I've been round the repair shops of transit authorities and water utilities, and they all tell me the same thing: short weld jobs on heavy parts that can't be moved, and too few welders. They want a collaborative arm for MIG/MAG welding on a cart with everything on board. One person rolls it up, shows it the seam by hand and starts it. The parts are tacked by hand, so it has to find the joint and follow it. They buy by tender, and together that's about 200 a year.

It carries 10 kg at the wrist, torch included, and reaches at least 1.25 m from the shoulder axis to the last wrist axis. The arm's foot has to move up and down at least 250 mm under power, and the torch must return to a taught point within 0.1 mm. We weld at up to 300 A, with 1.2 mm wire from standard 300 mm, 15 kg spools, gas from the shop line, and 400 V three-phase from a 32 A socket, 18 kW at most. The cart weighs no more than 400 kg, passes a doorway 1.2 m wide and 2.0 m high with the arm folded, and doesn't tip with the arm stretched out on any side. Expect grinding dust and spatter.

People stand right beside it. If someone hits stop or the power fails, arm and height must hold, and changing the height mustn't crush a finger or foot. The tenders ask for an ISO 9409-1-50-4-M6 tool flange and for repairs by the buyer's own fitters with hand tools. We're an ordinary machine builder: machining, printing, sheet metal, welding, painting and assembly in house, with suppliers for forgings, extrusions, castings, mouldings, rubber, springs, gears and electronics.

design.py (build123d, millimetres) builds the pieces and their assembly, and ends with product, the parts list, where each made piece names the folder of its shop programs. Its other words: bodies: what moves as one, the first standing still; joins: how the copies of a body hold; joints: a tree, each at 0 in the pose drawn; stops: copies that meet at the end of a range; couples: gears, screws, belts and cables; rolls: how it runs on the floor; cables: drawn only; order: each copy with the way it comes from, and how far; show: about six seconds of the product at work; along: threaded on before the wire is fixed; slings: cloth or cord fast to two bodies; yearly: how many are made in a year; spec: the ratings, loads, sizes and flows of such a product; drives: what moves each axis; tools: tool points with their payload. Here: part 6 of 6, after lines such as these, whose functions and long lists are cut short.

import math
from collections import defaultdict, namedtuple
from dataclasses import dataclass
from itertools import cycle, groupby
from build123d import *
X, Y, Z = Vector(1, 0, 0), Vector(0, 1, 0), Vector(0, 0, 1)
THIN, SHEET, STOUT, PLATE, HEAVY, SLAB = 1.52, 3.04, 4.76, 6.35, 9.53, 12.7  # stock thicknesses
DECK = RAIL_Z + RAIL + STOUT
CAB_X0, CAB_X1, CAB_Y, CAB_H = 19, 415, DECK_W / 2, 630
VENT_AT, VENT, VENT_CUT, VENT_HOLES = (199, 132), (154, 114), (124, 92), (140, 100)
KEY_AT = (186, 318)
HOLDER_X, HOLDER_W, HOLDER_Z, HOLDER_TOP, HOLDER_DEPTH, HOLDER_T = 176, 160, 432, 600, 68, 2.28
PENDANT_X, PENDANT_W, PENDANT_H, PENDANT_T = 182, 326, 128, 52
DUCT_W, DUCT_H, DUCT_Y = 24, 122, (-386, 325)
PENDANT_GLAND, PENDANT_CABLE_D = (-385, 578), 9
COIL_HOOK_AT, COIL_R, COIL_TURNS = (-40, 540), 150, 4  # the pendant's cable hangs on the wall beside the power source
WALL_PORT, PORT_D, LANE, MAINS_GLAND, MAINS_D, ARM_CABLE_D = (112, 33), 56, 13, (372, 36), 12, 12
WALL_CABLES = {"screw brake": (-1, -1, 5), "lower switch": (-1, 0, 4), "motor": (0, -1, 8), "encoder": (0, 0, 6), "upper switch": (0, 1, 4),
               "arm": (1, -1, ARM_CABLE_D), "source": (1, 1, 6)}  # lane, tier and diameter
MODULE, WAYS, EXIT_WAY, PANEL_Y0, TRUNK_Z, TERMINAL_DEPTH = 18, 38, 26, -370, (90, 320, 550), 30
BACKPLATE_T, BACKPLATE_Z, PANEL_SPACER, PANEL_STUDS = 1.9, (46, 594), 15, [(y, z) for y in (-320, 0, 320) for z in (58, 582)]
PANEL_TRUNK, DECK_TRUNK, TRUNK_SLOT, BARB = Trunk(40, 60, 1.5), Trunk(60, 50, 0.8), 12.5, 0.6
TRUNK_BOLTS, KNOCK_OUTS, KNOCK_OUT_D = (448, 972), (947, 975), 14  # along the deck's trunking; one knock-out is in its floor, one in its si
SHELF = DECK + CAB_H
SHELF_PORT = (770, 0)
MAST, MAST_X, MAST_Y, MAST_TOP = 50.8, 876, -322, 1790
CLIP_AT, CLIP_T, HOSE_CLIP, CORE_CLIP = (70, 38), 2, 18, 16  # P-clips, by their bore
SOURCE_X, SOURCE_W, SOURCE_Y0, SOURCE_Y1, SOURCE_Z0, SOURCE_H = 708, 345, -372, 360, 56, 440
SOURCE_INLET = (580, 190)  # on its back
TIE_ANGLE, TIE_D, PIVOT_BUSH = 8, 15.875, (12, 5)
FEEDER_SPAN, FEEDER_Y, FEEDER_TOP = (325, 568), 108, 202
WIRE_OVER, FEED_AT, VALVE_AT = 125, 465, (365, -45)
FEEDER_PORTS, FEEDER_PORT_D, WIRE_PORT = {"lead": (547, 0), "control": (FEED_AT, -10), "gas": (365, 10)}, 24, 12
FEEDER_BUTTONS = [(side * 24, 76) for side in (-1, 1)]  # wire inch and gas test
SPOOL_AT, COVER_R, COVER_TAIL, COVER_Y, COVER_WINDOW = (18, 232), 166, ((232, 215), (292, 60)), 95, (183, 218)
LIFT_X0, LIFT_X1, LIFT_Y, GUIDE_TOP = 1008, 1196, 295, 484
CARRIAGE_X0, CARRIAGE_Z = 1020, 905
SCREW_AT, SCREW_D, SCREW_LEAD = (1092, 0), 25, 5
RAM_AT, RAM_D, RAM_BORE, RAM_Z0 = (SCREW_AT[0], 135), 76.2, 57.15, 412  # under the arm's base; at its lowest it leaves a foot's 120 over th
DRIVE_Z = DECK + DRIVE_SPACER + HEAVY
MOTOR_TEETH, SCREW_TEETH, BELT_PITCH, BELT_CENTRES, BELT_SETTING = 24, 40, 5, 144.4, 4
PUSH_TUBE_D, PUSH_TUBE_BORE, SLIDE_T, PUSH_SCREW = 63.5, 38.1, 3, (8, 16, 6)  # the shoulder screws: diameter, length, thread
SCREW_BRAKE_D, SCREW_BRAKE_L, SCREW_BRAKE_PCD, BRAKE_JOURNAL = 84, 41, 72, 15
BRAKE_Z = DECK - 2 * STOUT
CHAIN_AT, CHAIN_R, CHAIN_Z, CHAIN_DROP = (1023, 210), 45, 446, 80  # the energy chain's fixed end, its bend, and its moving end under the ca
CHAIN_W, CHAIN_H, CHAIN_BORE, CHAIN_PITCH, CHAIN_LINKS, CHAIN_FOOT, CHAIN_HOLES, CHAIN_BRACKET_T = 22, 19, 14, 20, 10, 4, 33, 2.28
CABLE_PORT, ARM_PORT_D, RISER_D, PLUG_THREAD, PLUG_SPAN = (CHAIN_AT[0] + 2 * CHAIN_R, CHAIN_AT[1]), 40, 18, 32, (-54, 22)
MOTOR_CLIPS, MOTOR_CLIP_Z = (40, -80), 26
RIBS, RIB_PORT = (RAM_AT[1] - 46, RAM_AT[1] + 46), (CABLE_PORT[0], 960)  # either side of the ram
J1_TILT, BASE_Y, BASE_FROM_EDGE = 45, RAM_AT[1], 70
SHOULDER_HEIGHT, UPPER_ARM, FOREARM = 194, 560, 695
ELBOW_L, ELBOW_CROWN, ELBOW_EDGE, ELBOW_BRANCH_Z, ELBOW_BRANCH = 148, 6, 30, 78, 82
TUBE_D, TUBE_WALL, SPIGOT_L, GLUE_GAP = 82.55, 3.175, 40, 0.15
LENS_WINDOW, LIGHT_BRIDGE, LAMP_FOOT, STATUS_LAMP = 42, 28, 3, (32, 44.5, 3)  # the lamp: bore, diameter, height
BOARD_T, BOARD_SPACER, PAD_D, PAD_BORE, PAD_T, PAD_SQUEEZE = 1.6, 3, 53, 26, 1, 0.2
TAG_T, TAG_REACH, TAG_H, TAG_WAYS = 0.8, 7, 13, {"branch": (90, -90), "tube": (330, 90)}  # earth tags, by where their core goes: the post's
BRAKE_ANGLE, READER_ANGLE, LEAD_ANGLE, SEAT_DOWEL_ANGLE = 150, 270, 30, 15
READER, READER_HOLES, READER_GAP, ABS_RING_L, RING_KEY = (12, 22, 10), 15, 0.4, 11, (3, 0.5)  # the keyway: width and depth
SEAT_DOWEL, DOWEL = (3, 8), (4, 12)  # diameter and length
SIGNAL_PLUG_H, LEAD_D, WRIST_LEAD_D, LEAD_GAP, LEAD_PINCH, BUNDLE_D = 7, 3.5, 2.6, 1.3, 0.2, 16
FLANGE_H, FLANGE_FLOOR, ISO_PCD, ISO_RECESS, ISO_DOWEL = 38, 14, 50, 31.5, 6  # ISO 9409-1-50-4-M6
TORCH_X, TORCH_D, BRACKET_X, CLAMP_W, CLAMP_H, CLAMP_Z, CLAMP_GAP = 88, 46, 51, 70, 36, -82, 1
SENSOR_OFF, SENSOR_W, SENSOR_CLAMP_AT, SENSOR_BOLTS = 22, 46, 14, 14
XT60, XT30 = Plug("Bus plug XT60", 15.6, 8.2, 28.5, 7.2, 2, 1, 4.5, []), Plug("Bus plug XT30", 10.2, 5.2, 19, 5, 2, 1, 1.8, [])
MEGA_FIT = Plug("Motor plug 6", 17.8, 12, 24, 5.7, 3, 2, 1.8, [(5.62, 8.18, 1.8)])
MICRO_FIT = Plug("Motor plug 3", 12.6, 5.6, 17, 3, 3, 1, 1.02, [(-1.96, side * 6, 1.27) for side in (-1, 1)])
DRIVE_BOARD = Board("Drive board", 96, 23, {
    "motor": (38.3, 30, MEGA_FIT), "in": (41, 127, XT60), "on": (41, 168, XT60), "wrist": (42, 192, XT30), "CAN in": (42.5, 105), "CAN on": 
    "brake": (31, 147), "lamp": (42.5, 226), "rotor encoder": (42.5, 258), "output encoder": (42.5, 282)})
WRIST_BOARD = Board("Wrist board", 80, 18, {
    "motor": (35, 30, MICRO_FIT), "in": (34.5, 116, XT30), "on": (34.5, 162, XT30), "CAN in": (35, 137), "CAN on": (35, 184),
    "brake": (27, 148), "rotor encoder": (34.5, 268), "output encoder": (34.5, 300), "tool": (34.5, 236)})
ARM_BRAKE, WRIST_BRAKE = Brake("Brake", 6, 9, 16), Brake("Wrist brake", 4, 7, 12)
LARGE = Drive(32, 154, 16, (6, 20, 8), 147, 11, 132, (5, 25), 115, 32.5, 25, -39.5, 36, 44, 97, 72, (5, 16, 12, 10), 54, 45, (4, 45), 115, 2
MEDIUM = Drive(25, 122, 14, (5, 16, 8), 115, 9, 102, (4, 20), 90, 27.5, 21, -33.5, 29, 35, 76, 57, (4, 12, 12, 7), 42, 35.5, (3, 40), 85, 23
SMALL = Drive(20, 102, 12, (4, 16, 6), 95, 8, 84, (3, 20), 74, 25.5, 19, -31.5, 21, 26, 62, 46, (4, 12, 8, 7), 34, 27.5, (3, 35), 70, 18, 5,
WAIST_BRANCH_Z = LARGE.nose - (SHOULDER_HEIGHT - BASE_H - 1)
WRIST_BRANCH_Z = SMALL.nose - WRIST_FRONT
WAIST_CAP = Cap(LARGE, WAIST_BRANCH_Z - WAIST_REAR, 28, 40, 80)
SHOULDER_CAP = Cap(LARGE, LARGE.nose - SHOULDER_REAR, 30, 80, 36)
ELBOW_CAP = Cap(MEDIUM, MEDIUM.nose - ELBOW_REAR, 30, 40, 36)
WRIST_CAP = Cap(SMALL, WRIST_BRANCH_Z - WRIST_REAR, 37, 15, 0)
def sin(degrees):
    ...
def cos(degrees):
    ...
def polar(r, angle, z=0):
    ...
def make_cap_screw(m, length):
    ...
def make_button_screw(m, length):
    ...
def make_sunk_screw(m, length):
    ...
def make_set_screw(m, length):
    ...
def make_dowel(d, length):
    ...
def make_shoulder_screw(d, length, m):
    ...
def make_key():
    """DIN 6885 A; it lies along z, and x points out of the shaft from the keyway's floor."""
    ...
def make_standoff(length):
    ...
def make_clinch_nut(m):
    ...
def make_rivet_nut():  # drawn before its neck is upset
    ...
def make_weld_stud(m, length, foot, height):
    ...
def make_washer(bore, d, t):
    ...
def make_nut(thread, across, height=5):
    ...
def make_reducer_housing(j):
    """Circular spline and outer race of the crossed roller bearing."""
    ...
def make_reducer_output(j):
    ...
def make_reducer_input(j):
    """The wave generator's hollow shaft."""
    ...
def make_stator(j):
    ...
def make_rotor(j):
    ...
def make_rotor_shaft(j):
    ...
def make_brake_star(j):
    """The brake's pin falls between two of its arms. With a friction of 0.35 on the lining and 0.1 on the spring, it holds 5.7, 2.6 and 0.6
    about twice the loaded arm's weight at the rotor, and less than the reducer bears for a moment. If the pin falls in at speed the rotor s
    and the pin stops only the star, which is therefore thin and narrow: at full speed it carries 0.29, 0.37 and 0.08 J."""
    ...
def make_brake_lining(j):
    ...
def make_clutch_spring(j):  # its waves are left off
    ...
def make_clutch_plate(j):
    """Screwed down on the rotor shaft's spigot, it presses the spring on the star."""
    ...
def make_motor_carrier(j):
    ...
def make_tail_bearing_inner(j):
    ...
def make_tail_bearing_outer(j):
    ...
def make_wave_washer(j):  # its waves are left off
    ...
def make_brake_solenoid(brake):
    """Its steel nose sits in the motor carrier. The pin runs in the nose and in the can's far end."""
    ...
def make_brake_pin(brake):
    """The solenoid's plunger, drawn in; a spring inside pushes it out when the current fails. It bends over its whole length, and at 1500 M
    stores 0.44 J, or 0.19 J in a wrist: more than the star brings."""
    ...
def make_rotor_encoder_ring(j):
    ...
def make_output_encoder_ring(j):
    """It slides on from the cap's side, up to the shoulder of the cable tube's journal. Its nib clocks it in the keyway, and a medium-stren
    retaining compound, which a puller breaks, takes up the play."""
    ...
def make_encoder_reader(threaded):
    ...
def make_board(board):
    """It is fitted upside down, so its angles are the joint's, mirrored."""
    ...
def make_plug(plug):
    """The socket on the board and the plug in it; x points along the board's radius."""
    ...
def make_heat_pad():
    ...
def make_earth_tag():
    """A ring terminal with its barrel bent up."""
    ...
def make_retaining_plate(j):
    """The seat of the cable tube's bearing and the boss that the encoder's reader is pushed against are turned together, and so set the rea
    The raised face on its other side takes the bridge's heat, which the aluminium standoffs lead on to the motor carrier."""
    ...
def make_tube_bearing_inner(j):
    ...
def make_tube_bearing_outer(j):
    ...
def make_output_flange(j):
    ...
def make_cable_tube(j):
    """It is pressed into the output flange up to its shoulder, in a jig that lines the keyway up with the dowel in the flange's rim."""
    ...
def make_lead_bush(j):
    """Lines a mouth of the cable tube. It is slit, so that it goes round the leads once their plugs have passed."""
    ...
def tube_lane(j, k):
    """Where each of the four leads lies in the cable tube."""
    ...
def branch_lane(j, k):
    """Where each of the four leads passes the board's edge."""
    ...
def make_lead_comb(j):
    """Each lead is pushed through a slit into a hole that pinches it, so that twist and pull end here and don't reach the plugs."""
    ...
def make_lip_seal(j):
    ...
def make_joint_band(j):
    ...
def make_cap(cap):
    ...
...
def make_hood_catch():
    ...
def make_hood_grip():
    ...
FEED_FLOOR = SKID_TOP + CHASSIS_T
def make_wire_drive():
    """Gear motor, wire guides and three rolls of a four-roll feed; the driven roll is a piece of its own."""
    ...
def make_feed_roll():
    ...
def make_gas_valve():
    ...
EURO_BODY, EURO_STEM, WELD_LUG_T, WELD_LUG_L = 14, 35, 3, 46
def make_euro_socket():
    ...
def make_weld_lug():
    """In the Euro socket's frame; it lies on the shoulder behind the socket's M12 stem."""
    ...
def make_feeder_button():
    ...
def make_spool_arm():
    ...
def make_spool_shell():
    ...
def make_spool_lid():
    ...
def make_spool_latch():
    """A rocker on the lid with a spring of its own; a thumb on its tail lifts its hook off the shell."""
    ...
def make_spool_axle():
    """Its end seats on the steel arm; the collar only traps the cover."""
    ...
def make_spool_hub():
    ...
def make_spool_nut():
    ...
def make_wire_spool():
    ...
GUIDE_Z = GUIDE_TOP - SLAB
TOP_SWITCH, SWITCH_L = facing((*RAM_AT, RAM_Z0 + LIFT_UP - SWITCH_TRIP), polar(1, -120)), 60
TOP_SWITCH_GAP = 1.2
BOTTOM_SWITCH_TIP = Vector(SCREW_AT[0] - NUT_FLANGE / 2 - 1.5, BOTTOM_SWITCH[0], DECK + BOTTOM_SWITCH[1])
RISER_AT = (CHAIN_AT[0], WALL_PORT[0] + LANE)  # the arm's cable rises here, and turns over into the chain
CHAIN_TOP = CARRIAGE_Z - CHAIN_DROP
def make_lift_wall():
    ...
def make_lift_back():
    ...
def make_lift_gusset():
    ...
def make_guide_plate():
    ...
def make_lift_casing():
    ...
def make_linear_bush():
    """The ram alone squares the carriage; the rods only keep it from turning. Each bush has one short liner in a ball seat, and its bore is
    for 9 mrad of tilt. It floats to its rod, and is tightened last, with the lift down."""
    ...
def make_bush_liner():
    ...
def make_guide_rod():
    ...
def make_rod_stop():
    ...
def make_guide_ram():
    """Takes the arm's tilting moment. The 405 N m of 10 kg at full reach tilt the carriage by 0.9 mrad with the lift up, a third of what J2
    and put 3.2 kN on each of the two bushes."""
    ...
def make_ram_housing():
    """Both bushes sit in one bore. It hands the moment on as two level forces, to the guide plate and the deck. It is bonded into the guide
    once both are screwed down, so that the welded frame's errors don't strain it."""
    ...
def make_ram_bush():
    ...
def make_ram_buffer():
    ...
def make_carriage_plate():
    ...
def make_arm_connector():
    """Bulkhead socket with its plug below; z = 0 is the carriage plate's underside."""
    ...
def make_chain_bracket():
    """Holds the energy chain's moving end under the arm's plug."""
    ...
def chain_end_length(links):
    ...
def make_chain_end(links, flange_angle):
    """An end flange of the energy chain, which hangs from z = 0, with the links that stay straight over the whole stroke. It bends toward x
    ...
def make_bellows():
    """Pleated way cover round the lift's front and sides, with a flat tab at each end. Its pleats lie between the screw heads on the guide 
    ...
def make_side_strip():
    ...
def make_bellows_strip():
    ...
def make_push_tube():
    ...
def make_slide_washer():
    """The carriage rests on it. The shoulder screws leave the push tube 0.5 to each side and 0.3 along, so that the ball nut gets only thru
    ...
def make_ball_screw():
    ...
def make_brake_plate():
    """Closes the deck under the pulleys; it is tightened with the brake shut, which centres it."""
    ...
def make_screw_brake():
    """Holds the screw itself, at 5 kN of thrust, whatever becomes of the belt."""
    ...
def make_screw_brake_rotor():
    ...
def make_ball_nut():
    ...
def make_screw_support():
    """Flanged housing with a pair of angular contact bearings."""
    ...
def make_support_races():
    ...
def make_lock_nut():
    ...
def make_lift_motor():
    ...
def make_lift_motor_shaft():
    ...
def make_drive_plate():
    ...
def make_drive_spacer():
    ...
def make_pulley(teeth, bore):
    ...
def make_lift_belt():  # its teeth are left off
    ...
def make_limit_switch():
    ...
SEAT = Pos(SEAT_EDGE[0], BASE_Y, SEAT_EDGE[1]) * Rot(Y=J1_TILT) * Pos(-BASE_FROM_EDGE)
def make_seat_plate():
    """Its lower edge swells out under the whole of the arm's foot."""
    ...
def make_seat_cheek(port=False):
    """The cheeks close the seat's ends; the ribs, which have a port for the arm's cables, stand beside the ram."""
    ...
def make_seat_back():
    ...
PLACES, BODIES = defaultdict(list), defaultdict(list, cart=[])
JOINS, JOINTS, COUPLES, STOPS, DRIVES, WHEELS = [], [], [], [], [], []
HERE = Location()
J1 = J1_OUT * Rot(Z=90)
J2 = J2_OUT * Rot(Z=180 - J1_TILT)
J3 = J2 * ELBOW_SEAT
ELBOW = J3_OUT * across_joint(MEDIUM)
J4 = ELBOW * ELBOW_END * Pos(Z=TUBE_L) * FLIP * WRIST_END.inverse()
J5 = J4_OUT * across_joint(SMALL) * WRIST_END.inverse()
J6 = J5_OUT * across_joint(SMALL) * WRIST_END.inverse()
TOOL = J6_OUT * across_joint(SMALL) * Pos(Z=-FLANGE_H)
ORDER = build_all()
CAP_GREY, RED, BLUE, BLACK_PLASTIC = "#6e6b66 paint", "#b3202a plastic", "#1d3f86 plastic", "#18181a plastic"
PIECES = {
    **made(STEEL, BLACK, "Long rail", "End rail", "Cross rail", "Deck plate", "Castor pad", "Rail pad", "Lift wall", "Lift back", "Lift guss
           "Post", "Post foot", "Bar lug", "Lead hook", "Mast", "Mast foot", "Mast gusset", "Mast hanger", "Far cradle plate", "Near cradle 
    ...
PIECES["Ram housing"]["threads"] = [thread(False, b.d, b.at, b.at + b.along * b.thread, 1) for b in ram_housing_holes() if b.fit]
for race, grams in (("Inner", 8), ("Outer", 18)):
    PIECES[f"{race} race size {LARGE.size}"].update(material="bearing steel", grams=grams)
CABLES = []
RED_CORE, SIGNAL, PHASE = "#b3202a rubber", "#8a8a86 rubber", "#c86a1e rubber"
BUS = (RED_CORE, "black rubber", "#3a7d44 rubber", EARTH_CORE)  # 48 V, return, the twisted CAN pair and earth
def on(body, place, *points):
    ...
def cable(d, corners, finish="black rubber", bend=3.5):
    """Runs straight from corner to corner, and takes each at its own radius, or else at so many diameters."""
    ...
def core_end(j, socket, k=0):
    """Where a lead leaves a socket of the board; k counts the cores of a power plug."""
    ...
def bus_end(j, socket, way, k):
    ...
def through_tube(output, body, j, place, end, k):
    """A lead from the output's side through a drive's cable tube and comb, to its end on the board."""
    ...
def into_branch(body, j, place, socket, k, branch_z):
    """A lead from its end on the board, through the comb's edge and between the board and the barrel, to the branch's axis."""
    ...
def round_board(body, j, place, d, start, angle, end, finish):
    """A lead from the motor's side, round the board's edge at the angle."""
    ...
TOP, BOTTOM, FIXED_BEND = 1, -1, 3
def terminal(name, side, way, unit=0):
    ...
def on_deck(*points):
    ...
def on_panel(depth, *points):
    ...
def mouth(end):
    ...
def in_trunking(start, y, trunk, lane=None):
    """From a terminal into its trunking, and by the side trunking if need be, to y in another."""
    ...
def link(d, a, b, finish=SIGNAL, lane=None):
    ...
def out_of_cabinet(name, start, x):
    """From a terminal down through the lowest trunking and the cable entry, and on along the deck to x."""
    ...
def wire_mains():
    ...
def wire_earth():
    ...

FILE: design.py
def wire_bus():
    for way, finish in enumerate(BUS[:2]):
        link(LEAD_D, ("Arm supply", BOTTOM, way), ("Arm breaker", BOTTOM, way), finish)
        link(LEAD_D, ("Brake chopper", BOTTOM, way), ("Arm terminals", TOP, way), finish)
    for a, b in ((("Arm breaker", TOP, 0), ("Contactor", BOTTOM, 0)), (("Contactor", TOP, 0), ("Contactor", TOP, 0, 1)), (("Contactor", BOTTOM, 0, 1), ("Arm terminals", TOP, 0))):
        link(LEAD_D, a, b, BUS[0])
    link(LEAD_D, ("Arm breaker", TOP, 1), ("Arm terminals", TOP, 1), BUS[1])
    link(LEAD_D, ("Robot controller", BOTTOM, 8), ("Arm terminals", TOP, 2), BUS[2])
    over, low = GUIDE_TOP + FIXED_BEND * ARM_CABLE_D + 10, CHAIN_Z - CHAIN_R
    bend = [("cart", Vector(*at, low), CHAIN_R - 0.5) for at in (CHAIN_AT, CABLE_PORT)]
    cable(ARM_CABLE_D, out_of_cabinet("arm", ("Arm terminals", BOTTOM, 0), RISER_AT[0]) + on("cart", HERE, (*RISER_AT, over), (*CHAIN_AT, over)) + bend
          + on("carriage", HERE, (*CABLE_PORT, CARRIAGE_Z + PLUG_SPAN[0])), PHASE, FIXED_BEND)
    cable(CHAIN_H, on("cart", HERE, (*CHAIN_AT, GUIDE_Z - chain_end_length(0))) + bend + on("carriage", HERE, (*CABLE_PORT, CHAIN_TOP - chain_end_length(CHAIN_LINKS))), BLACK_PLASTIC)


def wire_controls():
    link(5, ("Control supply", BOTTOM, 0), ("Fuse block", BOTTOM, 0))
    for way, end in enumerate((("Robot controller", BOTTOM, 0), ("Safety relay", BOTTOM, 0), ("Lift drive", TOP, 2))):
        link(5, ("Fuse block", TOP, way), end)
    link(4, ("Safety relay", TOP, 0), ("Robot controller", TOP, 8))
    link(4, ("Safety relay", TOP, 1), ("Contactor", TOP, 2))
    link(4, ("Safety relay", TOP, 2), ("Contactor", TOP, 2, 1))
    link(4, ("Safety relay", TOP, 2), ("Main contactor", TOP, 0))
    link(4, ("Safety relay", BOTTOM, 1), ("Lift drive", TOP, 3))  # safe torque off
    link(5, ("Robot controller", BOTTOM, 7), ("Lift drive", TOP, 4))
    for start, (x, z), depth in ((("Fuse block", TOP, 3), (VENT_AT[0] - 50, VENT_AT[1]), 45), (("Safety relay", BOTTOM, 2), KEY_AT, 42)):
        y = depth - CAB_Y
        cable(4, in_trunking(terminal(*start), PANEL_Y0 - 20, TRUNK_Z[1])
              + on_deck((BACKPLATE_X - 90, PANEL_Y0 - 20, TRUNK_Z[1]), (x, y + 50, TRUNK_Z[1]), *[(x, y + 50, z)] * (z < row_z(0)), (x, y, z)))
    gland, pendant = Vector(WALL_X, *PENDANT_GLAND), Vector(PENDANT_X + PENDANT_W / 2 - 3, -CAB_Y - 30, HOLDER_Z + 104)
    top, turns = COIL_HOOK_AT[1] + PENDANT_CABLE_D / 2 + 2, 4 * COIL_TURNS
    square = [(COIL_R, 0), (COIL_R, -2 * COIL_R), (-COIL_R, -2 * COIL_R), (-COIL_R, 0)]
    coil = [("cart", Vector(WALL_X + 16 + 2.5 * k, COIL_HOOK_AT[0] + square[k % 4][0], DECK + top + square[k % 4][1]), COIL_R - 2) for k in range(turns - 1)]
    start, tail = terminal("Robot controller", TOP, 4), Vector(WALL_X + 16 + 2.5 * turns, COIL_HOOK_AT[0] - COIL_R, top - 50)
    cable(PENDANT_CABLE_D, mouth(start) + on_panel(TERMINAL_DEPTH, (start.y, CAB_H - 20), PENDANT_GLAND) + on_deck(gland + X * 58, (WALL_X + 16, gland.Y + 130, top)) + coil
          + on_deck(tail, (tail.X, pendant.Y, pendant.Z), pendant), bend=FIXED_BEND)
    duct, x, rear = WALL_X + DUCT_W - 5, SOURCE_INLET[0] + 50, SOURCE_Y1 + 35
    cable(WALL_CABLES["source"][2], out_of_cabinet("source", ("Robot controller", BOTTOM, 6), duct)
          + on_deck((duct, rear, 90), (x, rear, 90), (x, rear, SOURCE_INLET[1]), (x, SOURCE_Y1, SOURCE_INLET[1])), bend=FIXED_BEND)


def wire_lift():
    def from_drive(name, way, x, *points):
        cable(WALL_CABLES[name][2], out_of_cabinet(name, ("Lift drive", BOTTOM, way), x) + on("cart", HERE, *points), bend=FIXED_BEND)

    x = LIFT_X0 + SHEET + clip_ring(CORE_CLIP)[1]
    for name, way, side, plug in (("motor", 0, -1, 110), ("encoder", 1, 1, 130)):
        y, z = MOTOR_AT[1] + 4.5 * side, DECK + MOTOR_CLIP_Z + 3.8 * side
        from_drive(name, way, KNOCK_OUTS[0], (x, WALL_PORT[0], z), (x, y, z), (x, y, DRIVE_Z + plug), (MOTOR_AT[0] - 42, y, DRIVE_Z + plug))
    tail, behind = ((TOP_SWITCH * Pos(Z=RAM_D / 2 + TOP_SWITCH_GAP + SWITCH_L + more)).position for more in (0, 26))
    from_drive("upper switch", 2, behind.X, (behind.X, behind.Y, DECK + WALL_PORT[1] + LANE), behind, tail)
    x, tail = KNOCK_OUTS[1], BOTTOM_SWITCH_TIP - X * SWITCH_L
    from_drive("lower switch", 3, x, (x, tail.Y, DECK + WALL_PORT[1]), (x, tail.Y, tail.Z), tail)
    x, brake = KNOCK_OUTS[0], Vector(SCREW_AT[0] - SCREW_BRAKE_D / 2, SCREW_AT[1], BRAKE_Z - 37)
    from_drive("screw brake", 4, x, (x, WALL_PORT[0] - LANE, brake.Z), (x, brake.Y, brake.Z), brake)


def wire_arm():
    for k, finish in enumerate((BUS[1], BUS[0], *BUS[2:])):  # contact 1 of each XT plug takes the return, contact 2 the 48 V
        def tube(output, body, j, place, socket):
            return through_tube(output, body, j, place, bus_end(j, socket, "tube", k), k)

        step = branch_lane(LARGE, k).Y
        x, y = CABLE_PORT[0], CABLE_PORT[1] + step
        base = on("carriage", HERE, (x, y, CARRIAGE_Z + PLUG_SPAN[1]), (x, y, RIB_PORT[1] + step), (x, BASE_Y + step, RIB_PORT[1] + step)) + on("carriage", SEAT, (0, step, -30))
        cable(LEAD_D, base + tube("carriage", "waist", LARGE, J1, "in"), finish)
        cable(LEAD_D, into_branch("waist", LARGE, J1, "on", k, WAIST_BRANCH_Z) + tube("waist", "upper arm", LARGE, J2, "in"), finish)
        cable(LEAD_D, into_branch("upper arm", LARGE, J2, "on", k, LARGE.board_z) + into_branch("upper arm", MEDIUM, J3, "in", k, MEDIUM.board_z)[::-1], finish)
        elbow = on("forearm", J3, tube_lane(MEDIUM, k) + Z * (MEDIUM.out_z + ELBOW_BRANCH_Z))
        for body, place, before, j, last, bend in (("forearm", J4, "upper arm", MEDIUM, J3, elbow), ("wrist 1", J5, "forearm", SMALL, J4, []), ("wrist 2", J6, "wrist 1", SMALL, J5, [])):
            cable(WRIST_LEAD_D, into_branch(body, SMALL, place, "in", k, WRIST_BRANCH_Z) + bend + tube(body, before, j, last, "wrist" if bend else "on"), finish)
    for k, side, plug in ((0, -1, SENSOR_PLUG), (3, 1, TORCH_PLUG)):
        end = core_end(SMALL, "tool") + polar(2 * side, SMALL.board.sockets["tool"][1] + 90)
        inner, level = plug - Vector(plug.X, plug.Y).normalized() * 10, SMALL.out_z + FLANGE_H - plug.Z
        cable(WRIST_LEAD_D, on("tool", TOOL, inner) + on("tool", J6, tube_lane(SMALL, k) + Z * level) + through_tube("tool", "wrist 2", SMALL, J6, end, k)[1:])
    angle, z = LARGE.board.sockets["lamp"][1], LARGE.comb_z - STATUS_LAMP[2] / 2
    for k, finish in enumerate((BUS[0], SIGNAL, BUS[1]), -1):
        aside = polar(1.25 * k, angle + 90)
        end = core_end(LARGE, "lamp") + aside
        cable(1.2, on("waist", J1, polar(STATUS_LAMP[1] / 2, angle, z) + aside, (end.X, end.Y, z), end), finish)
    for body, j, place in (("waist", LARGE, J1), ("upper arm", LARGE, J2), ("upper arm", MEDIUM, J3), ("forearm", SMALL, J4), ("wrist 1", SMALL, J5), ("wrist 2", SMALL, J6)):
        d = 1.8 if j is SMALL else 3
        for k in range(3):
            hole = polar(j.lead_r, LEAD_ANGLE) + polar(0.6 * d, LEAD_ANGLE + 120 * k)
            round_board(body, j, place, d, [hole + Z * (j.stator_z - j.coils), hole + Z * (j.back_z - 12), j.back_z - 12], LEAD_ANGLE + 36 - 4 * k, core_end(j, "motor", k), PHASE)
        for k, finish in enumerate(BUS[:2]):
            z, angle = j.back_z - 12 - 3 * k, j.board.sockets["brake"][1]
            coil = polar(j.pin_r + j.brake.d / 2, BRAKE_ANGLE, z)
            round_board(body, j, place, 1.2, [coil, z], angle + 2 * k - 1, core_end(j, "brake") + polar(1.3 * k - 0.65, angle + 90), finish)
        for socket, ring_d, z in (("rotor encoder", j.ring_d, j.back_z - READER[2] / 2), ("output encoder", j.code_d, j.retainer_z + READER[2] / 2)):
            reader = polar(ring_d / 2 + READER_GAP + READER[0], READER_ANGLE, z)
            round_board(body, j, place, 2, [reader, z], j.board.sockets[socket][1] - 21, core_end(j, socket), SIGNAL)


def wire_welding():
    valve = Vector(*VALVE_AT, FEED_FLOOR + 12)
    lug, board = Vector(*FEEDER_PORTS["lead"], WIRE_OVER - WELD_LUG_L), Vector(*FEEDER_PORTS["control"], FEED_FLOOR)
    runs = ((14, (12, -10), "lead", -150, [lug]), (8, (-10, -10), "control", -150, [board]), (6, (-2, 12), "gas", -120, [valve + Y * (FEEDER_PORTS["gas"][1] - valve.Y), valve + Y * 24]))
    for k, (d, lane, port, below, inside) in enumerate(runs):
        x, y, rear, over = SHELF_PORT[0] + lane[0], SHELF_PORT[1] + lane[1], SOURCE_Y1 + 55, DECK + SOURCE_TOP + 20 + 16 * k
        behind = on("cart", HERE, (x, SOURCE_Y1, DECK + 400 + 16 * k), (x, rear + 16 * k, DECK + 400 + 16 * k), (x, rear + 16 * k, over), (x, y, over), (x, y, SHELF + 30))
        cable(d, behind + on("tray", TRAY, (*FEEDER_PORTS[port], below), *inside))  # as the tray is lowered, the slack slides back under the shelf
    socket, way = Vector(FEEDER_SPAN[1] - EURO_BODY / 2 - 1, 0, WIRE_OVER), Vector(0, -1, 0.7).normalized()
    cable(6, on("tray", TRAY, valve - Y * 24, valve - Y * 52, socket + way * 70, socket + way * 18), "#1d3f86 rubber")
    cable(3, on("tray", TRAY, valve + Vector(13, 0, 26), (FEED_AT - 75, valve.Y, valve.Z + 26), (FEED_AT - 75, 17, valve.Z + 26), (FEED_AT - 62, 17, valve.Z + 26)))
    for y, z in FEEDER_BUTTONS:
        cable(2, on("tray", TRAY, (FEEDER_SPAN[1] - 18, y, z), (FEED_AT + 74, y, z), (FEED_AT + 62, y - math.copysign(4, y), z - 12 * (y < 0))), SIGNAL)
    off_reel = (SPOOL_AT[0] + 140 * sin(10), 0, SPOOL_AT[1] - 140 * cos(10))
    cable(1.2, on("tray", TRAY, off_reel, (228, 0, WIRE_OVER), (FEEDER_SPAN[1] - EURO_STEM, 0, WIRE_OVER)), "copper")
    cable(6, on("tray", TRAY, (250, 0, WIRE_OVER), (FEED_AT - 62, 0, WIRE_OVER)))  # insulating liner round the live wire
    beside, off = clip_ring(HOSE_CLIP)
    clip, held = Vector(MAST_X + CLIP_AT[0], MAST_Y + CLIP_AT[1], MAST_TOP - off), -ELBOW_BRANCH_Z - TUBE_D / 2 - 1 - off
    # The torch bundle is drawn at its shortest: in use 1 m more hangs from the mast, and the controller keeps J1 and J4 to J6 within it
    cable(BUNDLE_D, on("tray", TRAY, (FEEDER_SPAN[1] + 6, 0, WIRE_OVER), (FEEDER_SPAN[1] + 62, 0, WIRE_OVER))
          + on("cart", HERE, (MAST_X - 70, clip.Y + 90, MAST_TOP - 330), (MAST_X - 22, clip.Y, MAST_TOP - 150), (MAST_X - 22, clip.Y, clip.Z), clip + X * 70)
          + on("forearm", ELBOW, (-100, -10, -185), (120, -40, -185), (240, -beside, held), (FOREARM - 150, -beside, held), (FOREARM - 60, -45, -215), (FOREARM + 90, -45, -215))
          + on("tool", TOOL, (TORCH_X, 0, 70), (TORCH_X, 0, -25)))
    cable(4, on("tool", TOOL, SENSOR_PLUG + Y * 4, SENSOR_PLUG + Y * 30, (45, 62, -120)) + on("tool", TOOL * NOZZLE, (-30, 50, 60), (-30, SENSOR_W / 2, 60)))
    cable(3, on("tool", TOOL, TORCH_PLUG + X * 4, (TORCH_X - 17, 0, TORCH_PLUG.Z), (TORCH_X - 17, 0, -5)))  # the collision sensor's contact


wire_mains()
wire_earth()
wire_bus()
wire_controls()
wire_lift()
wire_arm()
wire_welding()


def copies(name, piece):
    return [place * piece for place in PLACES[name]]


if __name__ == "__main__":
    assembly = Compound(children=[
        *copies("Long rail", make_long_rail()),  # Long rail
        *copies("Cross rail", make_cross_rail()),  # Cross rail
        *copies("End rail", make_end_rail()),  # End rail
        *copies("Deck plate", make_deck_plate()),  # Deck plate
        *copies("Clinch nut M6", make_clinch_nut(6)),  # Clinch nut M6
        *copies("Clinch nut M5", make_clinch_nut(5)),  # Clinch nut M5
        *copies("Castor pad", make_castor_pad()),  # Castor pad
        *copies("Rail pad", make_rail_pad()),  # Rail pad
        *copies("Lift wall", make_lift_wall()),  # Lift wall
        *copies("Lift back", make_lift_back()),  # Lift back
        *copies("Lift gusset", make_lift_gusset()),  # Lift gusset
        *copies("Earth lug", make_earth_lug()),  # Earth lug

        *copies("Lock washer", make_washer(5.3, 10, 0.6)),  # Lock washer
        *copies("Castor plate", make_castor_plate()),  # Castor plate
        *copies("Castor fork", make_castor_fork()),  # Castor fork
        *copies("Castor wheel", make_castor_wheel()),  # Castor wheel
        *copies("Castor tread", make_castor_tread()),  # Castor tread
        *copies("Castor pedal", make_castor_pedal()),  # Castor pedal
        *copies("Drive spacer", make_drive_spacer()),  # Drive spacer
        *copies("Drive plate", make_drive_plate()),  # Drive plate
        *copies("Screw support", make_screw_support()),  # Screw support
        *copies("Support races", make_support_races()),  # Support races
        *copies("Ball screw", make_ball_screw()),  # Ball screw
        *copies("Ball nut", make_ball_nut()),  # Ball nut
        *copies("Push tube", make_push_tube()),  # Push tube
        *copies("Lock nut", make_lock_nut()),  # Lock nut
        *copies("Lift motor", make_lift_motor()),  # Lift motor
        *copies("Lift motor shaft", make_lift_motor_shaft()),  # Lift motor shaft
        *copies("Thick washer", make_washer(5.3, 15, 2)),  # Thick washer
        *copies("Thick washer M6", make_washer(6.4, 17, 3)),  # Thick washer M6
        *copies("Nut M5", make_nut(5, 8, 4.7)),  # Nut M5
        *copies("Parallel key", make_key()),  # Parallel key
        *copies("Motor pulley", make_pulley(MOTOR_TEETH, 14)),  # Motor pulley
        *copies("Screw pulley", make_pulley(SCREW_TEETH, 17)),  # Screw pulley
        *copies("Lift belt", make_lift_belt()),  # Lift belt
        *copies("Brake plate", make_brake_plate()),  # Brake plate
        *copies("Screw brake", make_screw_brake()),  # Screw brake
        *copies("Screw brake rotor", make_screw_brake_rotor()),  # Screw brake rotor
        *copies("Limit switch", make_limit_switch()),  # Limit switch
        *copies("Switch nut", make_nut(8, 13, 4)),  # Switch nut
        *copies("Slide washer", make_slide_washer()),  # Slide washer
        *copies("Grommet 56", make_grommet(56)),  # Grommet 56
        *copies("P-clip 16", make_p_clip(CORE_CLIP)),  # P-clip 16
        *copies("Guide plate", make_guide_plate()),  # Guide plate
        *copies("Grommet 18", make_grommet(18)),  # Grommet 18
        *copies("Grommet 40", make_grommet(40)),  # Grommet 40
        *copies("Ram housing", make_ram_housing()),  # Ram housing
        *copies("Ram bush", make_ram_bush()),  # Ram bush
        *copies("Linear bush", make_linear_bush()),  # Linear bush
        *copies("Bush liner", make_bush_liner()),  # Bush liner
        *copies("Guide rod", make_guide_rod()),  # Guide rod
        *copies("Rod stop", make_rod_stop()),  # Rod stop
        *copies("Guide ram", make_guide_ram()),  # Guide ram
        *copies("Ram buffer", make_ram_buffer()),  # Ram buffer
        *copies("Carriage plate", make_carriage_plate()),  # Carriage plate
        *copies("Washer M12", make_washer(13, 24, 2.5)),  # Washer M12
        *copies("Arm connector", make_arm_connector()),  # Arm connector
        *copies("Connector nut", make_nut(PLUG_THREAD, 38)),  # Connector nut
        *copies("Chain bracket", make_chain_bracket()),  # Chain bracket
        *copies("Energy chain fixed end", make_chain_end(0, 90)),  # Energy chain fixed end
        *copies("Energy chain moving end", make_chain_end(CHAIN_LINKS, 0)),  # Energy chain moving end
        *copies("Shoulder screw", make_shoulder_screw(*PUSH_SCREW)),  # Shoulder screw
        *copies("Seat cheek", make_seat_cheek()),  # Seat cheek
        *copies("Seat rib", make_seat_cheek(port=True)),  # Seat rib
        *copies("Seat plate", make_seat_plate()),  # Seat plate
        *copies("Seat back", make_seat_back()),  # Seat back
        *copies("Bellows", make_bellows()),  # Bellows
        *copies("Lift casing", make_lift_casing()),  # Lift casing
        *copies("Bellows strip", make_bellows_strip()),  # Bellows strip
        *copies("Side strip", make_side_strip()),  # Side strip
        *copies("Cabinet wall", make_cabinet_wall()),  # Cabinet wall
        *copies("Cabinet front", make_cabinet_front()),  # Cabinet front
        *copies("Cabinet back", make_cabinet_back()),  # Cabinet back
        *copies("Clinch nut M4", make_clinch_nut(4)),  # Clinch nut M4
        *copies("Backplate", make_backplate()),  # Backplate
        *copies("Cable duct", make_cable_duct()),  # Cable duct
        *copies("Coil hook", make_coil_hook()),  # Coil hook
        *copies("Cabinet sill", make_cabinet_sill()),  # Cabinet sill
        *copies("Cabinet roof", make_cabinet_roof()),  # Cabinet roof
        *copies("Hinge pin half", make_hinge_half(True)),  # Hinge pin half
        *copies("Weld stud", make_weld_stud(5, 10, 13, 1)),  # Weld stud
        *copies("Panel stud", make_weld_stud(6, 30, 14, PANEL_SPACER)),  # Panel stud
        *copies("Filter fan", make_filter(45)),  # Filter fan
        *copies("Outlet filter", make_filter(12)),  # Outlet filter
        *copies("Mains inlet", make_mains_inlet()),  # Mains inlet
        *copies("Main switch", make_main_switch()),  # Main switch
        *copies("Cable entry", make_cable_entry()),  # Cable entry
        *copies("Key switch", make_key_switch()),  # Key switch
        *copies("Key switch nut", make_nut(22, 27)),  # Key switch nut
        *copies("Cable gland", make_cable_gland(PENDANT_CABLE_D)),  # Cable gland
        *copies("Mains gland", make_cable_gland(MAINS_D)),  # Mains gland
        *copies("Gland nut", make_nut(25, 32)),  # Gland nut
        *copies("Bridge handle", make_bridge_handle()),  # Bridge handle
        *copies("Pendant holder", make_pendant_holder()),  # Pendant holder
        *copies("Deck trunking", make_deck_trunking()),  # Deck trunking
        *copies("Grommet 14", make_grommet(14)),  # Grommet 14
        *copies("Deck trunking lid", make_trunk_lid(DECK_TRUNK, *DECK_TRUNK_SPAN)),  # Deck trunking lid
        *copies("Nut M6", make_nut(6, 10, 5.2)),  # Nut M6
        *copies("DIN rail", make_din_rail()),  # DIN rail
        *copies("End clamp", make_end_clamp()),  # End clamp
        *copies("Panel trunking", make_panel_trunking()),  # Panel trunking
        *copies("Side trunking", make_side_trunking()),  # Side trunking
        *copies("Panel trunking lid", make_trunk_lid(PANEL_TRUNK, -TRUNK_L / 2, TRUNK_L / 2)),  # Panel trunking lid
        *copies("Side trunking lid", make_trunk_lid(PANEL_TRUNK, -SIDE_TRUNK_L / 2, SIDE_TRUNK_L / 2)),  # Side trunking lid
        *copies("Robot controller", make_device("Robot controller")),  # Robot controller
        *copies("Arm supply", make_device("Arm supply")),  # Arm supply
        *copies("Arm breaker", make_device("Arm breaker")),  # Arm breaker
        *copies("Control supply", make_device("Control supply")),  # Control supply
        *copies("Lift drive", make_device("Lift drive")),  # Lift drive
        *copies("Brake chopper", make_device("Brake chopper")),  # Brake chopper
        *copies("Branch breaker", make_device("Branch breaker")),  # Branch breaker
        *copies("Safety relay", make_device("Safety relay")),  # Safety relay
        *copies("Contactor", make_device("Contactor")),  # Contactor
        *copies("Main contactor", make_device("Main contactor")),  # Main contactor
        *copies("Main breaker", make_device("Main breaker")),  # Main breaker
        *copies("Fuse block", make_device("Fuse block")),  # Fuse block
        *copies("Arm terminals", make_device("Arm terminals")),  # Arm terminals
        *copies("Mains terminals", make_device("Mains terminals")),  # Mains terminals
        *copies("Earth bar", make_device("Earth bar")),  # Earth bar
        *copies("Source bumper", make_source_bumper()),  # Source bumper
        *copies("Weld socket", make_weld_socket()),  # Weld socket
        *copies("Control socket", make_control_socket()),  # Control socket
        *copies("Source case", make_source_case()),  # Source case
        *copies("Source front", make_source_front()),  # Source front
        *copies("Source hood", make_source_hood()),  # Source hood
        *copies("Shelf rail", make_shelf_rail()),  # Shelf rail
        *copies("Shelf cross rail", make_shelf_cross_rail()),  # Shelf cross rail
        *copies("Shelf end", make_shelf_end()),  # Shelf end
        *copies("Shelf plate", make_shelf_plate()),  # Shelf plate
        *copies("Post", make_post()),  # Post
        *copies("Post foot", make_post_foot()),  # Post foot
        *copies("Bar lug", make_bar_lug()),  # Bar lug
        *copies("Lead hook", make_lead_hook()),  # Lead hook
        *copies("Lift screen", make_lift_screen()),  # Lift screen
        *copies("Tube plug", make_tube_plug()),  # Tube plug
        *copies("Handle bar", make_handle_bar()),  # Handle bar
        *copies("Cabinet door", make_cabinet_door()),  # Cabinet door
        *copies("Hinge socket half", make_hinge_half(False)),  # Hinge socket half
        *copies("Door seal", make_door_seal()),  # Door seal
        *copies("Lock barrel", make_lock_barrel()),  # Lock barrel
        *copies("Lock plug", make_lock_plug()),  # Lock plug
        *copies("Lock nut M19", make_nut(19, 22, 3)),  # Lock nut M19
        *copies("Lock cam", make_lock_cam()),  # Lock cam
        *copies("Green button", make_push_button()),  # Green button
        *copies("White button", make_push_button()),  # White button
        *copies("Stop button", make_stop_button()),  # Stop button
        *copies("Pendant case", make_pendant_case()),  # Pendant case
        *copies("Pendant screen", make_pendant_screen()),  # Pendant screen
        *copies("Soft keys", make_soft_keys()),  # Soft keys
        *copies("Key strip", make_key_strip()),  # Key strip
        *copies("Feeder tray", make_feeder_tray()),  # Feeder tray
        *copies("Clinch nut M8", make_clinch_nut(8)),  # Clinch nut M8
        *copies("Far cradle plate", make_cradle_plate(1)),  # Far cradle plate
        *copies("Near cradle plate", make_cradle_plate(-1)),  # Near cradle plate
        *copies("Tie bar", make_tie_bar()),  # Tie bar
        *copies("Pivot bush", make_washer(6.4, *PIVOT_BUSH)),  # Pivot bush
        *copies("Large washer M6", make_washer(6.4, 18, 1.6)),  # Large washer M6
        *copies("Large washer M8", make_washer(8.4, 24, 2)),  # Large washer M8
        *copies("Clamping lever", make_clamping_lever()),  # Clamping lever
        *copies("Feeder skid", make_feeder_skid()),  # Feeder skid
        *copies("Grommet 24", make_grommet(FEEDER_PORT_D)),  # Grommet 24
        *copies("Feeder chassis", make_feeder_chassis()),  # Feeder chassis
        *copies("Grommet 12", make_grommet(12)),  # Grommet 12
        *copies("Euro socket", make_euro_socket()),  # Euro socket
        *copies("Weld lug", make_weld_lug()),  # Weld lug
        *copies("Stem nut", make_nut(12, 18, 6)),  # Stem nut
        *copies("Feeder button", make_feeder_button()),  # Feeder button
        *copies("Button nut", make_nut(12, 14, 2)),  # Button nut
        *copies("Wire drive", make_wire_drive()),  # Wire drive
        *copies("Feed roll", make_feed_roll()),  # Feed roll
        *copies("Gas valve", make_gas_valve()),  # Gas valve
        *copies("Feeder hood", make_feeder_hood()),  # Feeder hood
        *copies("Feeder side", make_feeder_side()),  # Feeder side
        *copies("Hood catch", make_hood_catch()),  # Hood catch
        *copies("Fixed hinge leaf", make_hinge_leaf(1)),  # Fixed hinge leaf
        *copies("Moving hinge leaf", make_hinge_leaf(-1)),  # Moving hinge leaf
        *copies("Hood grip", make_hood_grip()),  # Hood grip
        *copies("Spool arm", make_spool_arm()),  # Spool arm
        *copies("Spool shell", make_spool_shell()),  # Spool shell
        *copies("Spool axle", make_spool_axle()),  # Spool axle
        *copies("Spool hub", make_spool_hub()),  # Spool hub
        *copies("Wire spool", make_wire_spool()),  # Wire spool
        *copies("Spool nut", make_spool_nut()),  # Spool nut
        *copies("Spool lid", make_spool_lid()),  # Spool lid
        *copies("Spool latch", make_spool_latch()),  # Spool latch
        *copies("Mast foot", make_mast_foot()),  # Mast foot
        *copies("Mast", make_mast()),  # Mast
        *copies("Mast gusset", make_mast_gusset()),  # Mast gusset
        *copies("Mast hanger", make_mast_hanger()),  # Mast hanger
        *copies("P-clip 18", make_p_clip(18)),  # P-clip 18
        *copies("Base dowel", make_dowel(8, 24)),  # Base dowel
        *copies("Arm base", make_arm_base()),  # Arm base
        *copies("Waist housing", make_waist_housing()),  # Waist housing
        *copies("Reducer housing size 32", make_reducer_housing(LARGE)),  # Reducer housing size 32
        *copies("Reducer output size 32", make_reducer_output(LARGE)),  # Reducer output size 32
        *copies("Reducer input size 32", make_reducer_input(LARGE)),  # Reducer input size 32
        *copies("Rotor shaft size 32", make_rotor_shaft(LARGE)),  # Rotor shaft size 32
        *copies("Rotor size 32", make_rotor(LARGE)),  # Rotor size 32
        *copies("Brake lining size 32", make_brake_lining(LARGE)),  # Brake lining size 32
        *copies("Brake star size 32", make_brake_star(LARGE)),  # Brake star size 32
        *copies("Clutch spring size 32", make_clutch_spring(LARGE)),  # Clutch spring size 32
        *copies("Clutch plate size 32", make_clutch_plate(LARGE)),  # Clutch plate size 32
        *copies("Inner race size 32", make_tail_bearing_inner(LARGE)),  # Inner race size 32
        *copies("Outer race size 32", make_tail_bearing_outer(LARGE)),  # Outer race size 32
        *copies("Motor carrier size 32", make_motor_carrier(LARGE)),  # Motor carrier size 32
        *copies("Wave washer size 32", make_wave_washer(LARGE)),  # Wave washer size 32
        *copies("Stator size 32", make_stator(LARGE)),  # Stator size 32
        *copies("Brake solenoid", make_brake_solenoid(ARM_BRAKE)),  # Brake solenoid
        *copies("Brake pin", make_brake_pin(ARM_BRAKE)),  # Brake pin
        *copies("Rotor encoder ring size 32", make_rotor_encoder_ring(LARGE)),  # Rotor encoder ring size 32
        *copies("Rotor encoder", make_encoder_reader(False)),  # Rotor encoder
        *copies("Standoff M4x25", make_standoff(25)),  # Standoff M4x25
        *copies("Seat dowel", make_dowel(*SEAT_DOWEL)),  # Seat dowel
        *copies("Lip seal size 32", make_lip_seal(LARGE)),  # Lip seal size 32
        *copies("Dowel", make_dowel(*DOWEL)),  # Dowel
        *copies("Output flange size 32", make_output_flange(LARGE)),  # Output flange size 32
        *copies("Cable tube size 32", make_cable_tube(LARGE)),  # Cable tube size 32
        *copies("Lead bush size 32", make_lead_bush(LARGE)),  # Lead bush size 32
        *copies("Lead comb size 32", make_lead_comb(LARGE)),  # Lead comb size 32
        *copies("Output encoder ring size 32", make_output_encoder_ring(LARGE)),  # Output encoder ring size 32
        *copies("Retaining plate size 32", make_retaining_plate(LARGE)),  # Retaining plate size 32
        *copies("Tube bearing inner size 32", make_tube_bearing_inner(LARGE)),  # Tube bearing inner size 32
        *copies("Tube bearing outer size 32", make_tube_bearing_outer(LARGE)),  # Tube bearing outer size 32
        *copies("Output encoder", make_encoder_reader(True)),  # Output encoder
        *copies("Heat pad", make_heat_pad()),  # Heat pad
        *copies("Board spacer", make_washer(4.3, 8, BOARD_SPACER)),  # Board spacer
        *copies("Drive board", make_board(DRIVE_BOARD)),  # Drive board
        *copies("Motor plug 6", make_plug(MEGA_FIT)),  # Motor plug 6
        *copies("Bus plug XT60", make_plug(XT60)),  # Bus plug XT60
        *copies("Earth tag", make_earth_tag()),  # Earth tag
        *copies("Washer M4", make_washer(4.3, 9, TAG_T)),  # Washer M4
        *copies("Standoff M4x15", make_standoff(15)),  # Standoff M4x15
        *copies("Standoff M4x40", make_standoff(40)),  # Standoff M4x40
        *copies("Waist cap", make_cap(WAIST_CAP)),  # Waist cap
        *copies("Cap gasket size 32", make_cap_gasket(LARGE)),  # Cap gasket size 32
        *copies("Status lens", make_cap_lens(WAIST_CAP)),  # Status lens
        *copies("Light ring", make_light_ring()),  # Light ring
        *copies("Status lamp", make_status_lamp()),  # Status lamp
        *copies("Lens plug", make_cap_plug()),  # Lens plug
        *copies("Joint band size 32", make_joint_band(LARGE)),  # Joint band size 32
        *copies("Upper arm", make_upper_arm()),  # Upper arm
        *copies("Standoff M4x80", make_standoff(80)),  # Standoff M4x80
        *copies("Shoulder cap", make_cap(SHOULDER_CAP)),  # Shoulder cap
        *copies("Cap plug", make_cap_plug()),  # Cap plug
        *copies("Cap badge", make_cap_lens(ELBOW_CAP)),  # Cap badge
        *copies("Reducer housing size 25", make_reducer_housing(MEDIUM)),  # Reducer housing size 25
        *copies("Reducer output size 25", make_reducer_output(MEDIUM)),  # Reducer output size 25
        *copies("Reducer input size 25", make_reducer_input(MEDIUM)),  # Reducer input size 25
        *copies("Rotor shaft size 25", make_rotor_shaft(MEDIUM)),  # Rotor shaft size 25
        *copies("Rotor size 25", make_rotor(MEDIUM)),  # Rotor size 25
        *copies("Brake lining size 25", make_brake_lining(MEDIUM)),  # Brake lining size 25
        *copies("Brake star size 25", make_brake_star(MEDIUM)),  # Brake star size 25
        *copies("Clutch spring size 25", make_clutch_spring(MEDIUM)),  # Clutch spring size 25
        *copies("Clutch plate size 25", make_clutch_plate(MEDIUM)),  # Clutch plate size 25
        *copies("Inner race size 25", make_tail_bearing_inner(MEDIUM)),  # Inner race size 25
        *copies("Outer race size 25", make_tail_bearing_outer(MEDIUM)),  # Outer race size 25
        *copies("Motor carrier size 25", make_motor_carrier(MEDIUM)),  # Motor carrier size 25
        *copies("Wave washer size 25", make_wave_washer(MEDIUM)),  # Wave washer size 25
        *copies("Stator size 25", make_stator(MEDIUM)),  # Stator size 25
        *copies("Rotor encoder ring size 25", make_rotor_encoder_ring(MEDIUM)),  # Rotor encoder ring size 25
        *copies("Lip seal size 25", make_lip_seal(MEDIUM)),  # Lip seal size 25
        *copies("Output flange size 25", make_output_flange(MEDIUM)),  # Output flange size 25
        *copies("Cable tube size 25", make_cable_tube(MEDIUM)),  # Cable tube size 25
        *copies("Lead bush size 25", make_lead_bush(MEDIUM)),  # Lead bush size 25
        *copies("Lead comb size 25", make_lead_comb(MEDIUM)),  # Lead comb size 25
        *copies("Output encoder ring size 25", make_output_encoder_ring(MEDIUM)),  # Output encoder ring size 25
        *copies("Retaining plate size 25", make_retaining_plate(MEDIUM)),  # Retaining plate size 25
        *copies("Tube bearing inner size 25", make_tube_bearing_inner(MEDIUM)),  # Tube bearing inner size 25
        *copies("Tube bearing outer size 25", make_tube_bearing_outer(MEDIUM)),  # Tube bearing outer size 25
        *copies("Bus plug XT30", make_plug(XT30)),  # Bus plug XT30
        *copies("Elbow cap", make_cap(ELBOW_CAP)),  # Elbow cap
        *copies("Cap gasket size 25", make_cap_gasket(MEDIUM)),  # Cap gasket size 25
        *copies("Forearm housing", make_forearm_housing()),  # Forearm housing
        *copies("Reducer housing size 20", make_reducer_housing(SMALL)),  # Reducer housing size 20
        *copies("Reducer output size 20", make_reducer_output(SMALL)),  # Reducer output size 20
        *copies("Reducer input size 20", make_reducer_input(SMALL)),  # Reducer input size 20
        *copies("Rotor shaft size 20", make_rotor_shaft(SMALL)),  # Rotor shaft size 20
        *copies("Rotor size 20", make_rotor(SMALL)),  # Rotor size 20
        *copies("Brake lining size 20", make_brake_lining(SMALL)),  # Brake lining size 20
        *copies("Brake star size 20", make_brake_star(SMALL)),  # Brake star size 20
        *copies("Clutch spring size 20", make_clutch_spring(SMALL)),  # Clutch spring size 20
        *copies("Clutch plate size 20", make_clutch_plate(SMALL)),  # Clutch plate size 20
        *copies("Inner race size 20", make_tail_bearing_inner(SMALL)),  # Inner race size 20
        *copies("Outer race size 20", make_tail_bearing_outer(SMALL)),  # Outer race size 20
        *copies("Motor carrier size 20", make_motor_carrier(SMALL)),  # Motor carrier size 20
        *copies("Wave washer size 20", make_wave_washer(SMALL)),  # Wave washer size 20
        *copies("Stator size 20", make_stator(SMALL)),  # Stator size 20
        *copies("Wrist brake solenoid", make_brake_solenoid(WRIST_BRAKE)),  # Wrist brake solenoid
        *copies("Wrist brake pin", make_brake_pin(WRIST_BRAKE)),  # Wrist brake pin
        *copies("Rotor encoder ring size 20", make_rotor_encoder_ring(SMALL)),  # Rotor encoder ring size 20
        *copies("Lip seal size 20", make_lip_seal(SMALL)),  # Lip seal size 20
        *copies("Output flange size 20", make_output_flange(SMALL)),  # Output flange size 20
        *copies("Cable tube size 20", make_cable_tube(SMALL)),  # Cable tube size 20
        *copies("Lead bush size 20", make_lead_bush(SMALL)),  # Lead bush size 20
        *copies("Lead comb size 20", make_lead_comb(SMALL)),  # Lead comb size 20
        *copies("Output encoder ring size 20", make_output_encoder_ring(SMALL)),  # Output encoder ring size 20
        *copies("Retaining plate size 20", make_retaining_plate(SMALL)),  # Retaining plate size 20
        *copies("Tube bearing inner size 20", make_tube_bearing_inner(SMALL)),  # Tube bearing inner size 20
        *copies("Tube bearing outer size 20", make_tube_bearing_outer(SMALL)),  # Tube bearing outer size 20
        *copies("Wrist board", make_board(WRIST_BOARD)),  # Wrist board
        *copies("Motor plug 3", make_plug(MICRO_FIT)),  # Motor plug 3
        *copies("Wrist cap", make_cap(WRIST_CAP)),  # Wrist cap
        *copies("Cap gasket size 20", make_cap_gasket(SMALL)),  # Cap gasket size 20
        *copies("Tube ring", make_tube_ring()),  # Tube ring
        *copies("Forearm tube", make_forearm_tube()),  # Forearm tube
        *copies("Elbow", make_elbow()),  # Elbow
        *copies("Rivet nut", make_rivet_nut()),  # Rivet nut
        *copies("Joint band size 25", make_joint_band(MEDIUM)),  # Joint band size 25
        *copies("Wrist housing", make_wrist_housing()),  # Wrist housing
        *copies("Joint band size 20", make_joint_band(SMALL)),  # Joint band size 20
        *copies("Tool flange", make_tool_flange()),  # Tool flange
        *copies("Tool socket", make_tool_socket()),  # Tool socket
        *copies("Tool dowel", make_dowel(6, 16)),  # Tool dowel
        *copies("Torch insulator", make_torch_insulator()),  # Torch insulator
        *copies("Washer M6", make_washer(6.4, 12, 1.6)),  # Washer M6
        *copies("Torch bracket", make_torch_bracket()),  # Torch bracket
        *copies("Torch saddle", make_saddle(TORCH_CLAMP)),  # Torch saddle
        *copies("Torch dowel", make_dowel(DOWEL[0], TORCH_DOWEL_L)),  # Torch dowel
        *copies("Torch body", make_torch_body()),  # Torch body
        *copies("Torch neck", make_torch_neck()),  # Torch neck
        *copies("Torch tip", make_torch_tip()),  # Torch tip
        *copies("Gas nozzle", make_gas_nozzle()),  # Gas nozzle
        *copies("Torch clamp cap", make_clamp_cap(TORCH_CLAMP)),  # Torch clamp cap
        *copies("Seam sensor", make_seam_sensor()),  # Seam sensor
        *copies("Spatter shield", make_spatter_shield()),  # Spatter shield
        *copies("Sensor saddle", make_saddle(SENSOR_CLAMP)),  # Sensor saddle
        *copies("Sensor clamp cap", make_clamp_cap(SENSOR_CLAMP)),  # Sensor clamp cap
        *copies("Button screw M4x6", make_button_screw(4, 6)),  # Button screw M4x6
        *copies("Button screw M4x8", make_button_screw(4, 8)),  # Button screw M4x8
        *copies("Button screw M4x10", make_button_screw(4, 10)),  # Button screw M4x10
        *copies("Button screw M4x12", make_button_screw(4, 12)),  # Button screw M4x12
        *copies("Button screw M5x6", make_button_screw(5, 6)),  # Button screw M5x6
        *copies("Button screw M5x8", make_button_screw(5, 8)),  # Button screw M5x8
        *copies("Button screw M5x10", make_button_screw(5, 10)),  # Button screw M5x10
        *copies("Button screw M5x12", make_button_screw(5, 12)),  # Button screw M5x12
        *copies("Button screw M5x16", make_button_screw(5, 16)),  # Button screw M5x16
        *copies("Button screw M6x10", make_button_screw(6, 10)),  # Button screw M6x10
        *copies("Button screw M6x16", make_button_screw(6, 16)),  # Button screw M6x16
        *copies("Button screw M8x16", make_button_screw(8, 16)),  # Button screw M8x16
        *copies("Button screw M8x20", make_button_screw(8, 20)),  # Button screw M8x20
        *copies("Cap screw M3x8", make_cap_screw(3, 8)),  # Cap screw M3x8
        *copies("Cap screw M3x10", make_cap_screw(3, 10)),  # Cap screw M3x10
        *copies("Cap screw M3x16", make_cap_screw(3, 16)),  # Cap screw M3x16
        *copies("Cap screw M3x20", make_cap_screw(3, 20)),  # Cap screw M3x20
        *copies("Cap screw M3x35", make_cap_screw(3, 35)),  # Cap screw M3x35
        *copies("Cap screw M3x40", make_cap_screw(3, 40)),  # Cap screw M3x40
        *copies("Cap screw M4x12", make_cap_screw(4, 12)),  # Cap screw M4x12
        *copies("Cap screw M4x16", make_cap_screw(4, 16)),  # Cap screw M4x16
        *copies("Cap screw M4x20", make_cap_screw(4, 20)),  # Cap screw M4x20
        *copies("Cap screw M4x45", make_cap_screw(4, 45)),  # Cap screw M4x45
        *copies("Cap screw M5x12", make_cap_screw(5, 12)),  # Cap screw M5x12
        *copies("Cap screw M5x16", make_cap_screw(5, 16)),  # Cap screw M5x16
        *copies("Cap screw M5x20", make_cap_screw(5, 20)),  # Cap screw M5x20
        *copies("Cap screw M5x25", make_cap_screw(5, 25)),  # Cap screw M5x25
        *copies("Cap screw M6x12", make_cap_screw(6, 12)),  # Cap screw M6x12
        *copies("Cap screw M6x16", make_cap_screw(6, 16)),  # Cap screw M6x16
        *copies("Cap screw M6x20", make_cap_screw(6, 20)),  # Cap screw M6x20
        *copies("Cap screw M6x25", make_cap_screw(6, 25)),  # Cap screw M6x25
        *copies("Cap screw M6x60", make_cap_screw(6, 60)),  # Cap screw M6x60
        *copies("Cap screw M8x10", make_cap_screw(8, 10)),  # Cap screw M8x10
        *copies("Cap screw M8x16", make_cap_screw(8, 16)),  # Cap screw M8x16
        *copies("Cap screw M8x25", make_cap_screw(8, 25)),  # Cap screw M8x25
        *copies("Cap screw M10x16", make_cap_screw(10, 16)),  # Cap screw M10x16
        *copies("Cap screw M12x20", make_cap_screw(12, 20)),  # Cap screw M12x20
        *copies("Cap screw M12x30", make_cap_screw(12, 30)),  # Cap screw M12x30
        *copies("Set screw M5x6", make_set_screw(5, 6)),  # Set screw M5x6
        *copies("Sunk screw M4x16", make_sunk_screw(4, 16)),  # Sunk screw M4x16
        *copies("Sunk screw M5x16", make_sunk_screw(5, 16)),  # Sunk screw M5x16
        *copies("Sunk screw M6x20", make_sunk_screw(6, 20)),  # Sunk screw M6x20
    ])

product = {
    "name": "Cart-mounted welding cobot",
    "yearly": 200,
    "pieces": PIECES,
    "bodies": BODIES,
    "joins": JOINS,
    "joints": JOINTS,
    "stops": STOPS,
    "couples": COUPLES,
    "drives": DRIVES,
    "rolls": {"along": [1, 0, 0], "wheels": WHEELS},
    "slings": [["Bellows-1", "cart", "carriage"]],  # it folds on its pleats, and the rods' stops meet before it is taut
    # The 10 kg include the torch and sensor that are drawn, 3.3 kg. With these at full reach J2 holds 241 N m and J3 116: over the reducers' 178 and 87, which are
    # rated at 2000 rpm, and within their highest averages of 281 and 140. Along a seam they turn at under 100 rpm, which more than makes up for the load in their life.
    # With 10 kg at full reach they hold 333 and 171: under their peaks of 459 and 217, but over those averages, which they reach with 6 kg there.
    # The barrels take no larger reducers, so the controller watches each joint's mean torque, and lets a heavier tool stay at full reach for short spells only.
    # The controller lowers speed with load and reach, so that every joint can stop within its peak torque and the relay's delay.
    "tools": [{"on": "Tool flange-1", "at": TOOL.position, "payload_kg": 10}],

    # Supply rails
    #   400 V, three-phase, 32 A: Mains inlet > Main switch > Main breaker (32 A). From there by a Branch breaker (6 A) to the Arm supply and the Control supply,
    #     and through the Main contactor to the Mains terminals and the power source (16 kVA) and, by the other Branch breaker, to the Lift drive.
    #   Earth: the inlet's core goes to the Earth bar, and from there a core each to Backplate, cabinet, both supplies, Lift drive, Mains terminals and Arm terminals.
    #     Straps join the door and the deck to the cabinet. The arm's cable takes it to the shell of the Arm connector, and a core on from Earth tag to Earth tag.
    #   48 V, 30 A: Arm supply > Arm breaker (30 A) > two Contactors in series in the red core > Arm terminals. The Brake chopper lies across these, red and black,
    #     so it stays on the bus when the contactors drop. One sheathed 12 cable (3 x 4 mm2 and CAN) > Deck trunking > Energy chain > Arm connector, then by XT60
    #     from board to board through the hollow shafts to J3. The joints turn slowly under load, so the bus carries far less than the motors: 12 A at most while welding.
    #     From J3 on: a 15 A fuse, 1.5 mm2 cores and XT30, which pass the smallest Cable tube. Each board makes its own 12 V, 5 V and 3.3 V behind a 1 A fuse.
    #   24 V, 10 A: Control supply > Fuse block: 4 A to the Robot controller and pendant, 2 A to the Safety relay and the contactors' coils,
    #     2 A to the Lift drive for both lift brakes and the limit switches, 1 A to the Filter fan (5 W). Each of these cables has its 0 V core.
    # Loads and inputs
    #   J1 to J3 motors (17, 24 and 20 A holding 10 kg at full reach; 36, 36 and 26 A at peak): the bridge of a Drive board, by two contacts of 23 A a phase.
    #   J4 to J6 motors (5 A rated, 10 A at peak): the bridge of a Wrist board. Each bridge gives its heat through the Heat pad to the Retaining plate and the housing.
    #   Joint brakes (3 W): the board's low-side output, pulsed down to 24 V, by a red and a black lead. Encoders (5 V): its two ports, by the grey leads.
    #   Boards: CAN from the Robot controller, by the green twisted pair, with 120 ohms at each end: in the controller, and on J6's board, whose jumper is closed.
    #   Status lamp (12 V, 2 W): the J1 board's lamp socket.
    #   Seam sensor (8 W): the J6 board's tool port, behind a 0.5 A fuse and suppressors, through one Tool socket.
    #   The torch's collision sensor: an input of that port, through the other Tool socket; when its contact opens, arm, wire and arc stop.
    #   Lift motor (5.5 A peak) and its brake: Lift drive, by the 8 cable; its encoder by the 6 cable; both Limit switches by a 4 cable each.
    #     Screw brake (20 W) and its encoder: Lift drive, by the 5 cable. If the two encoders disagree, the belt has failed, and both brakes fall in.
    #     The arm comes down with the lift, so it runs only while the pendant's enabling switch is held.
    #   Wire drive (80 W), Gas valve and the two Feeder buttons: the power source's feeder output, by the 8 cable. Gas: shop line > power source > 6 hose > Gas valve > Euro socket.
    #   Welding current: the 14 lead > Weld lug, clamped on the Euro socket's stem > torch bundle. The work lead, plugged into a front socket at the job, isn't drawn.
    #   Stop button and Key switch: two channels of the Safety relay (the button by the pendant's cable and the controller's safe terminals).
    #     At once the arc stops and the motors brake; 1.2 s later the Lift drive's safe torque off opens, all three contactors drop, and all eight brakes fall in.
    "cables": CABLES,
    "order": ORDER,
    "show": [
        {"move": {"lift": -160, "J1": -20, "J2": 20, "J3": 15, "J4": 20, "J5": 20, "J6": 40}, "seconds": 2},
        {"move": {"J1": 20, "J2": 22, "J3": 12, "J4": 20, "J5": -20, "J6": -40, "wire feed": 1080, "spool": 130}, "seconds": 2.5, "steady": True},
        {"move": {"lift": 0, "J1": 0, "J2": 0, "J3": 0, "J4": 0, "J5": 0, "J6": 0}, "seconds": 2},
    ],
    "spec": {"grams": 300000, "volts": 400, "watts": 18000, "mates": [["Tool flange-1", "PCD 50"], ["Arm base-1", "PCD 170"]]},
}
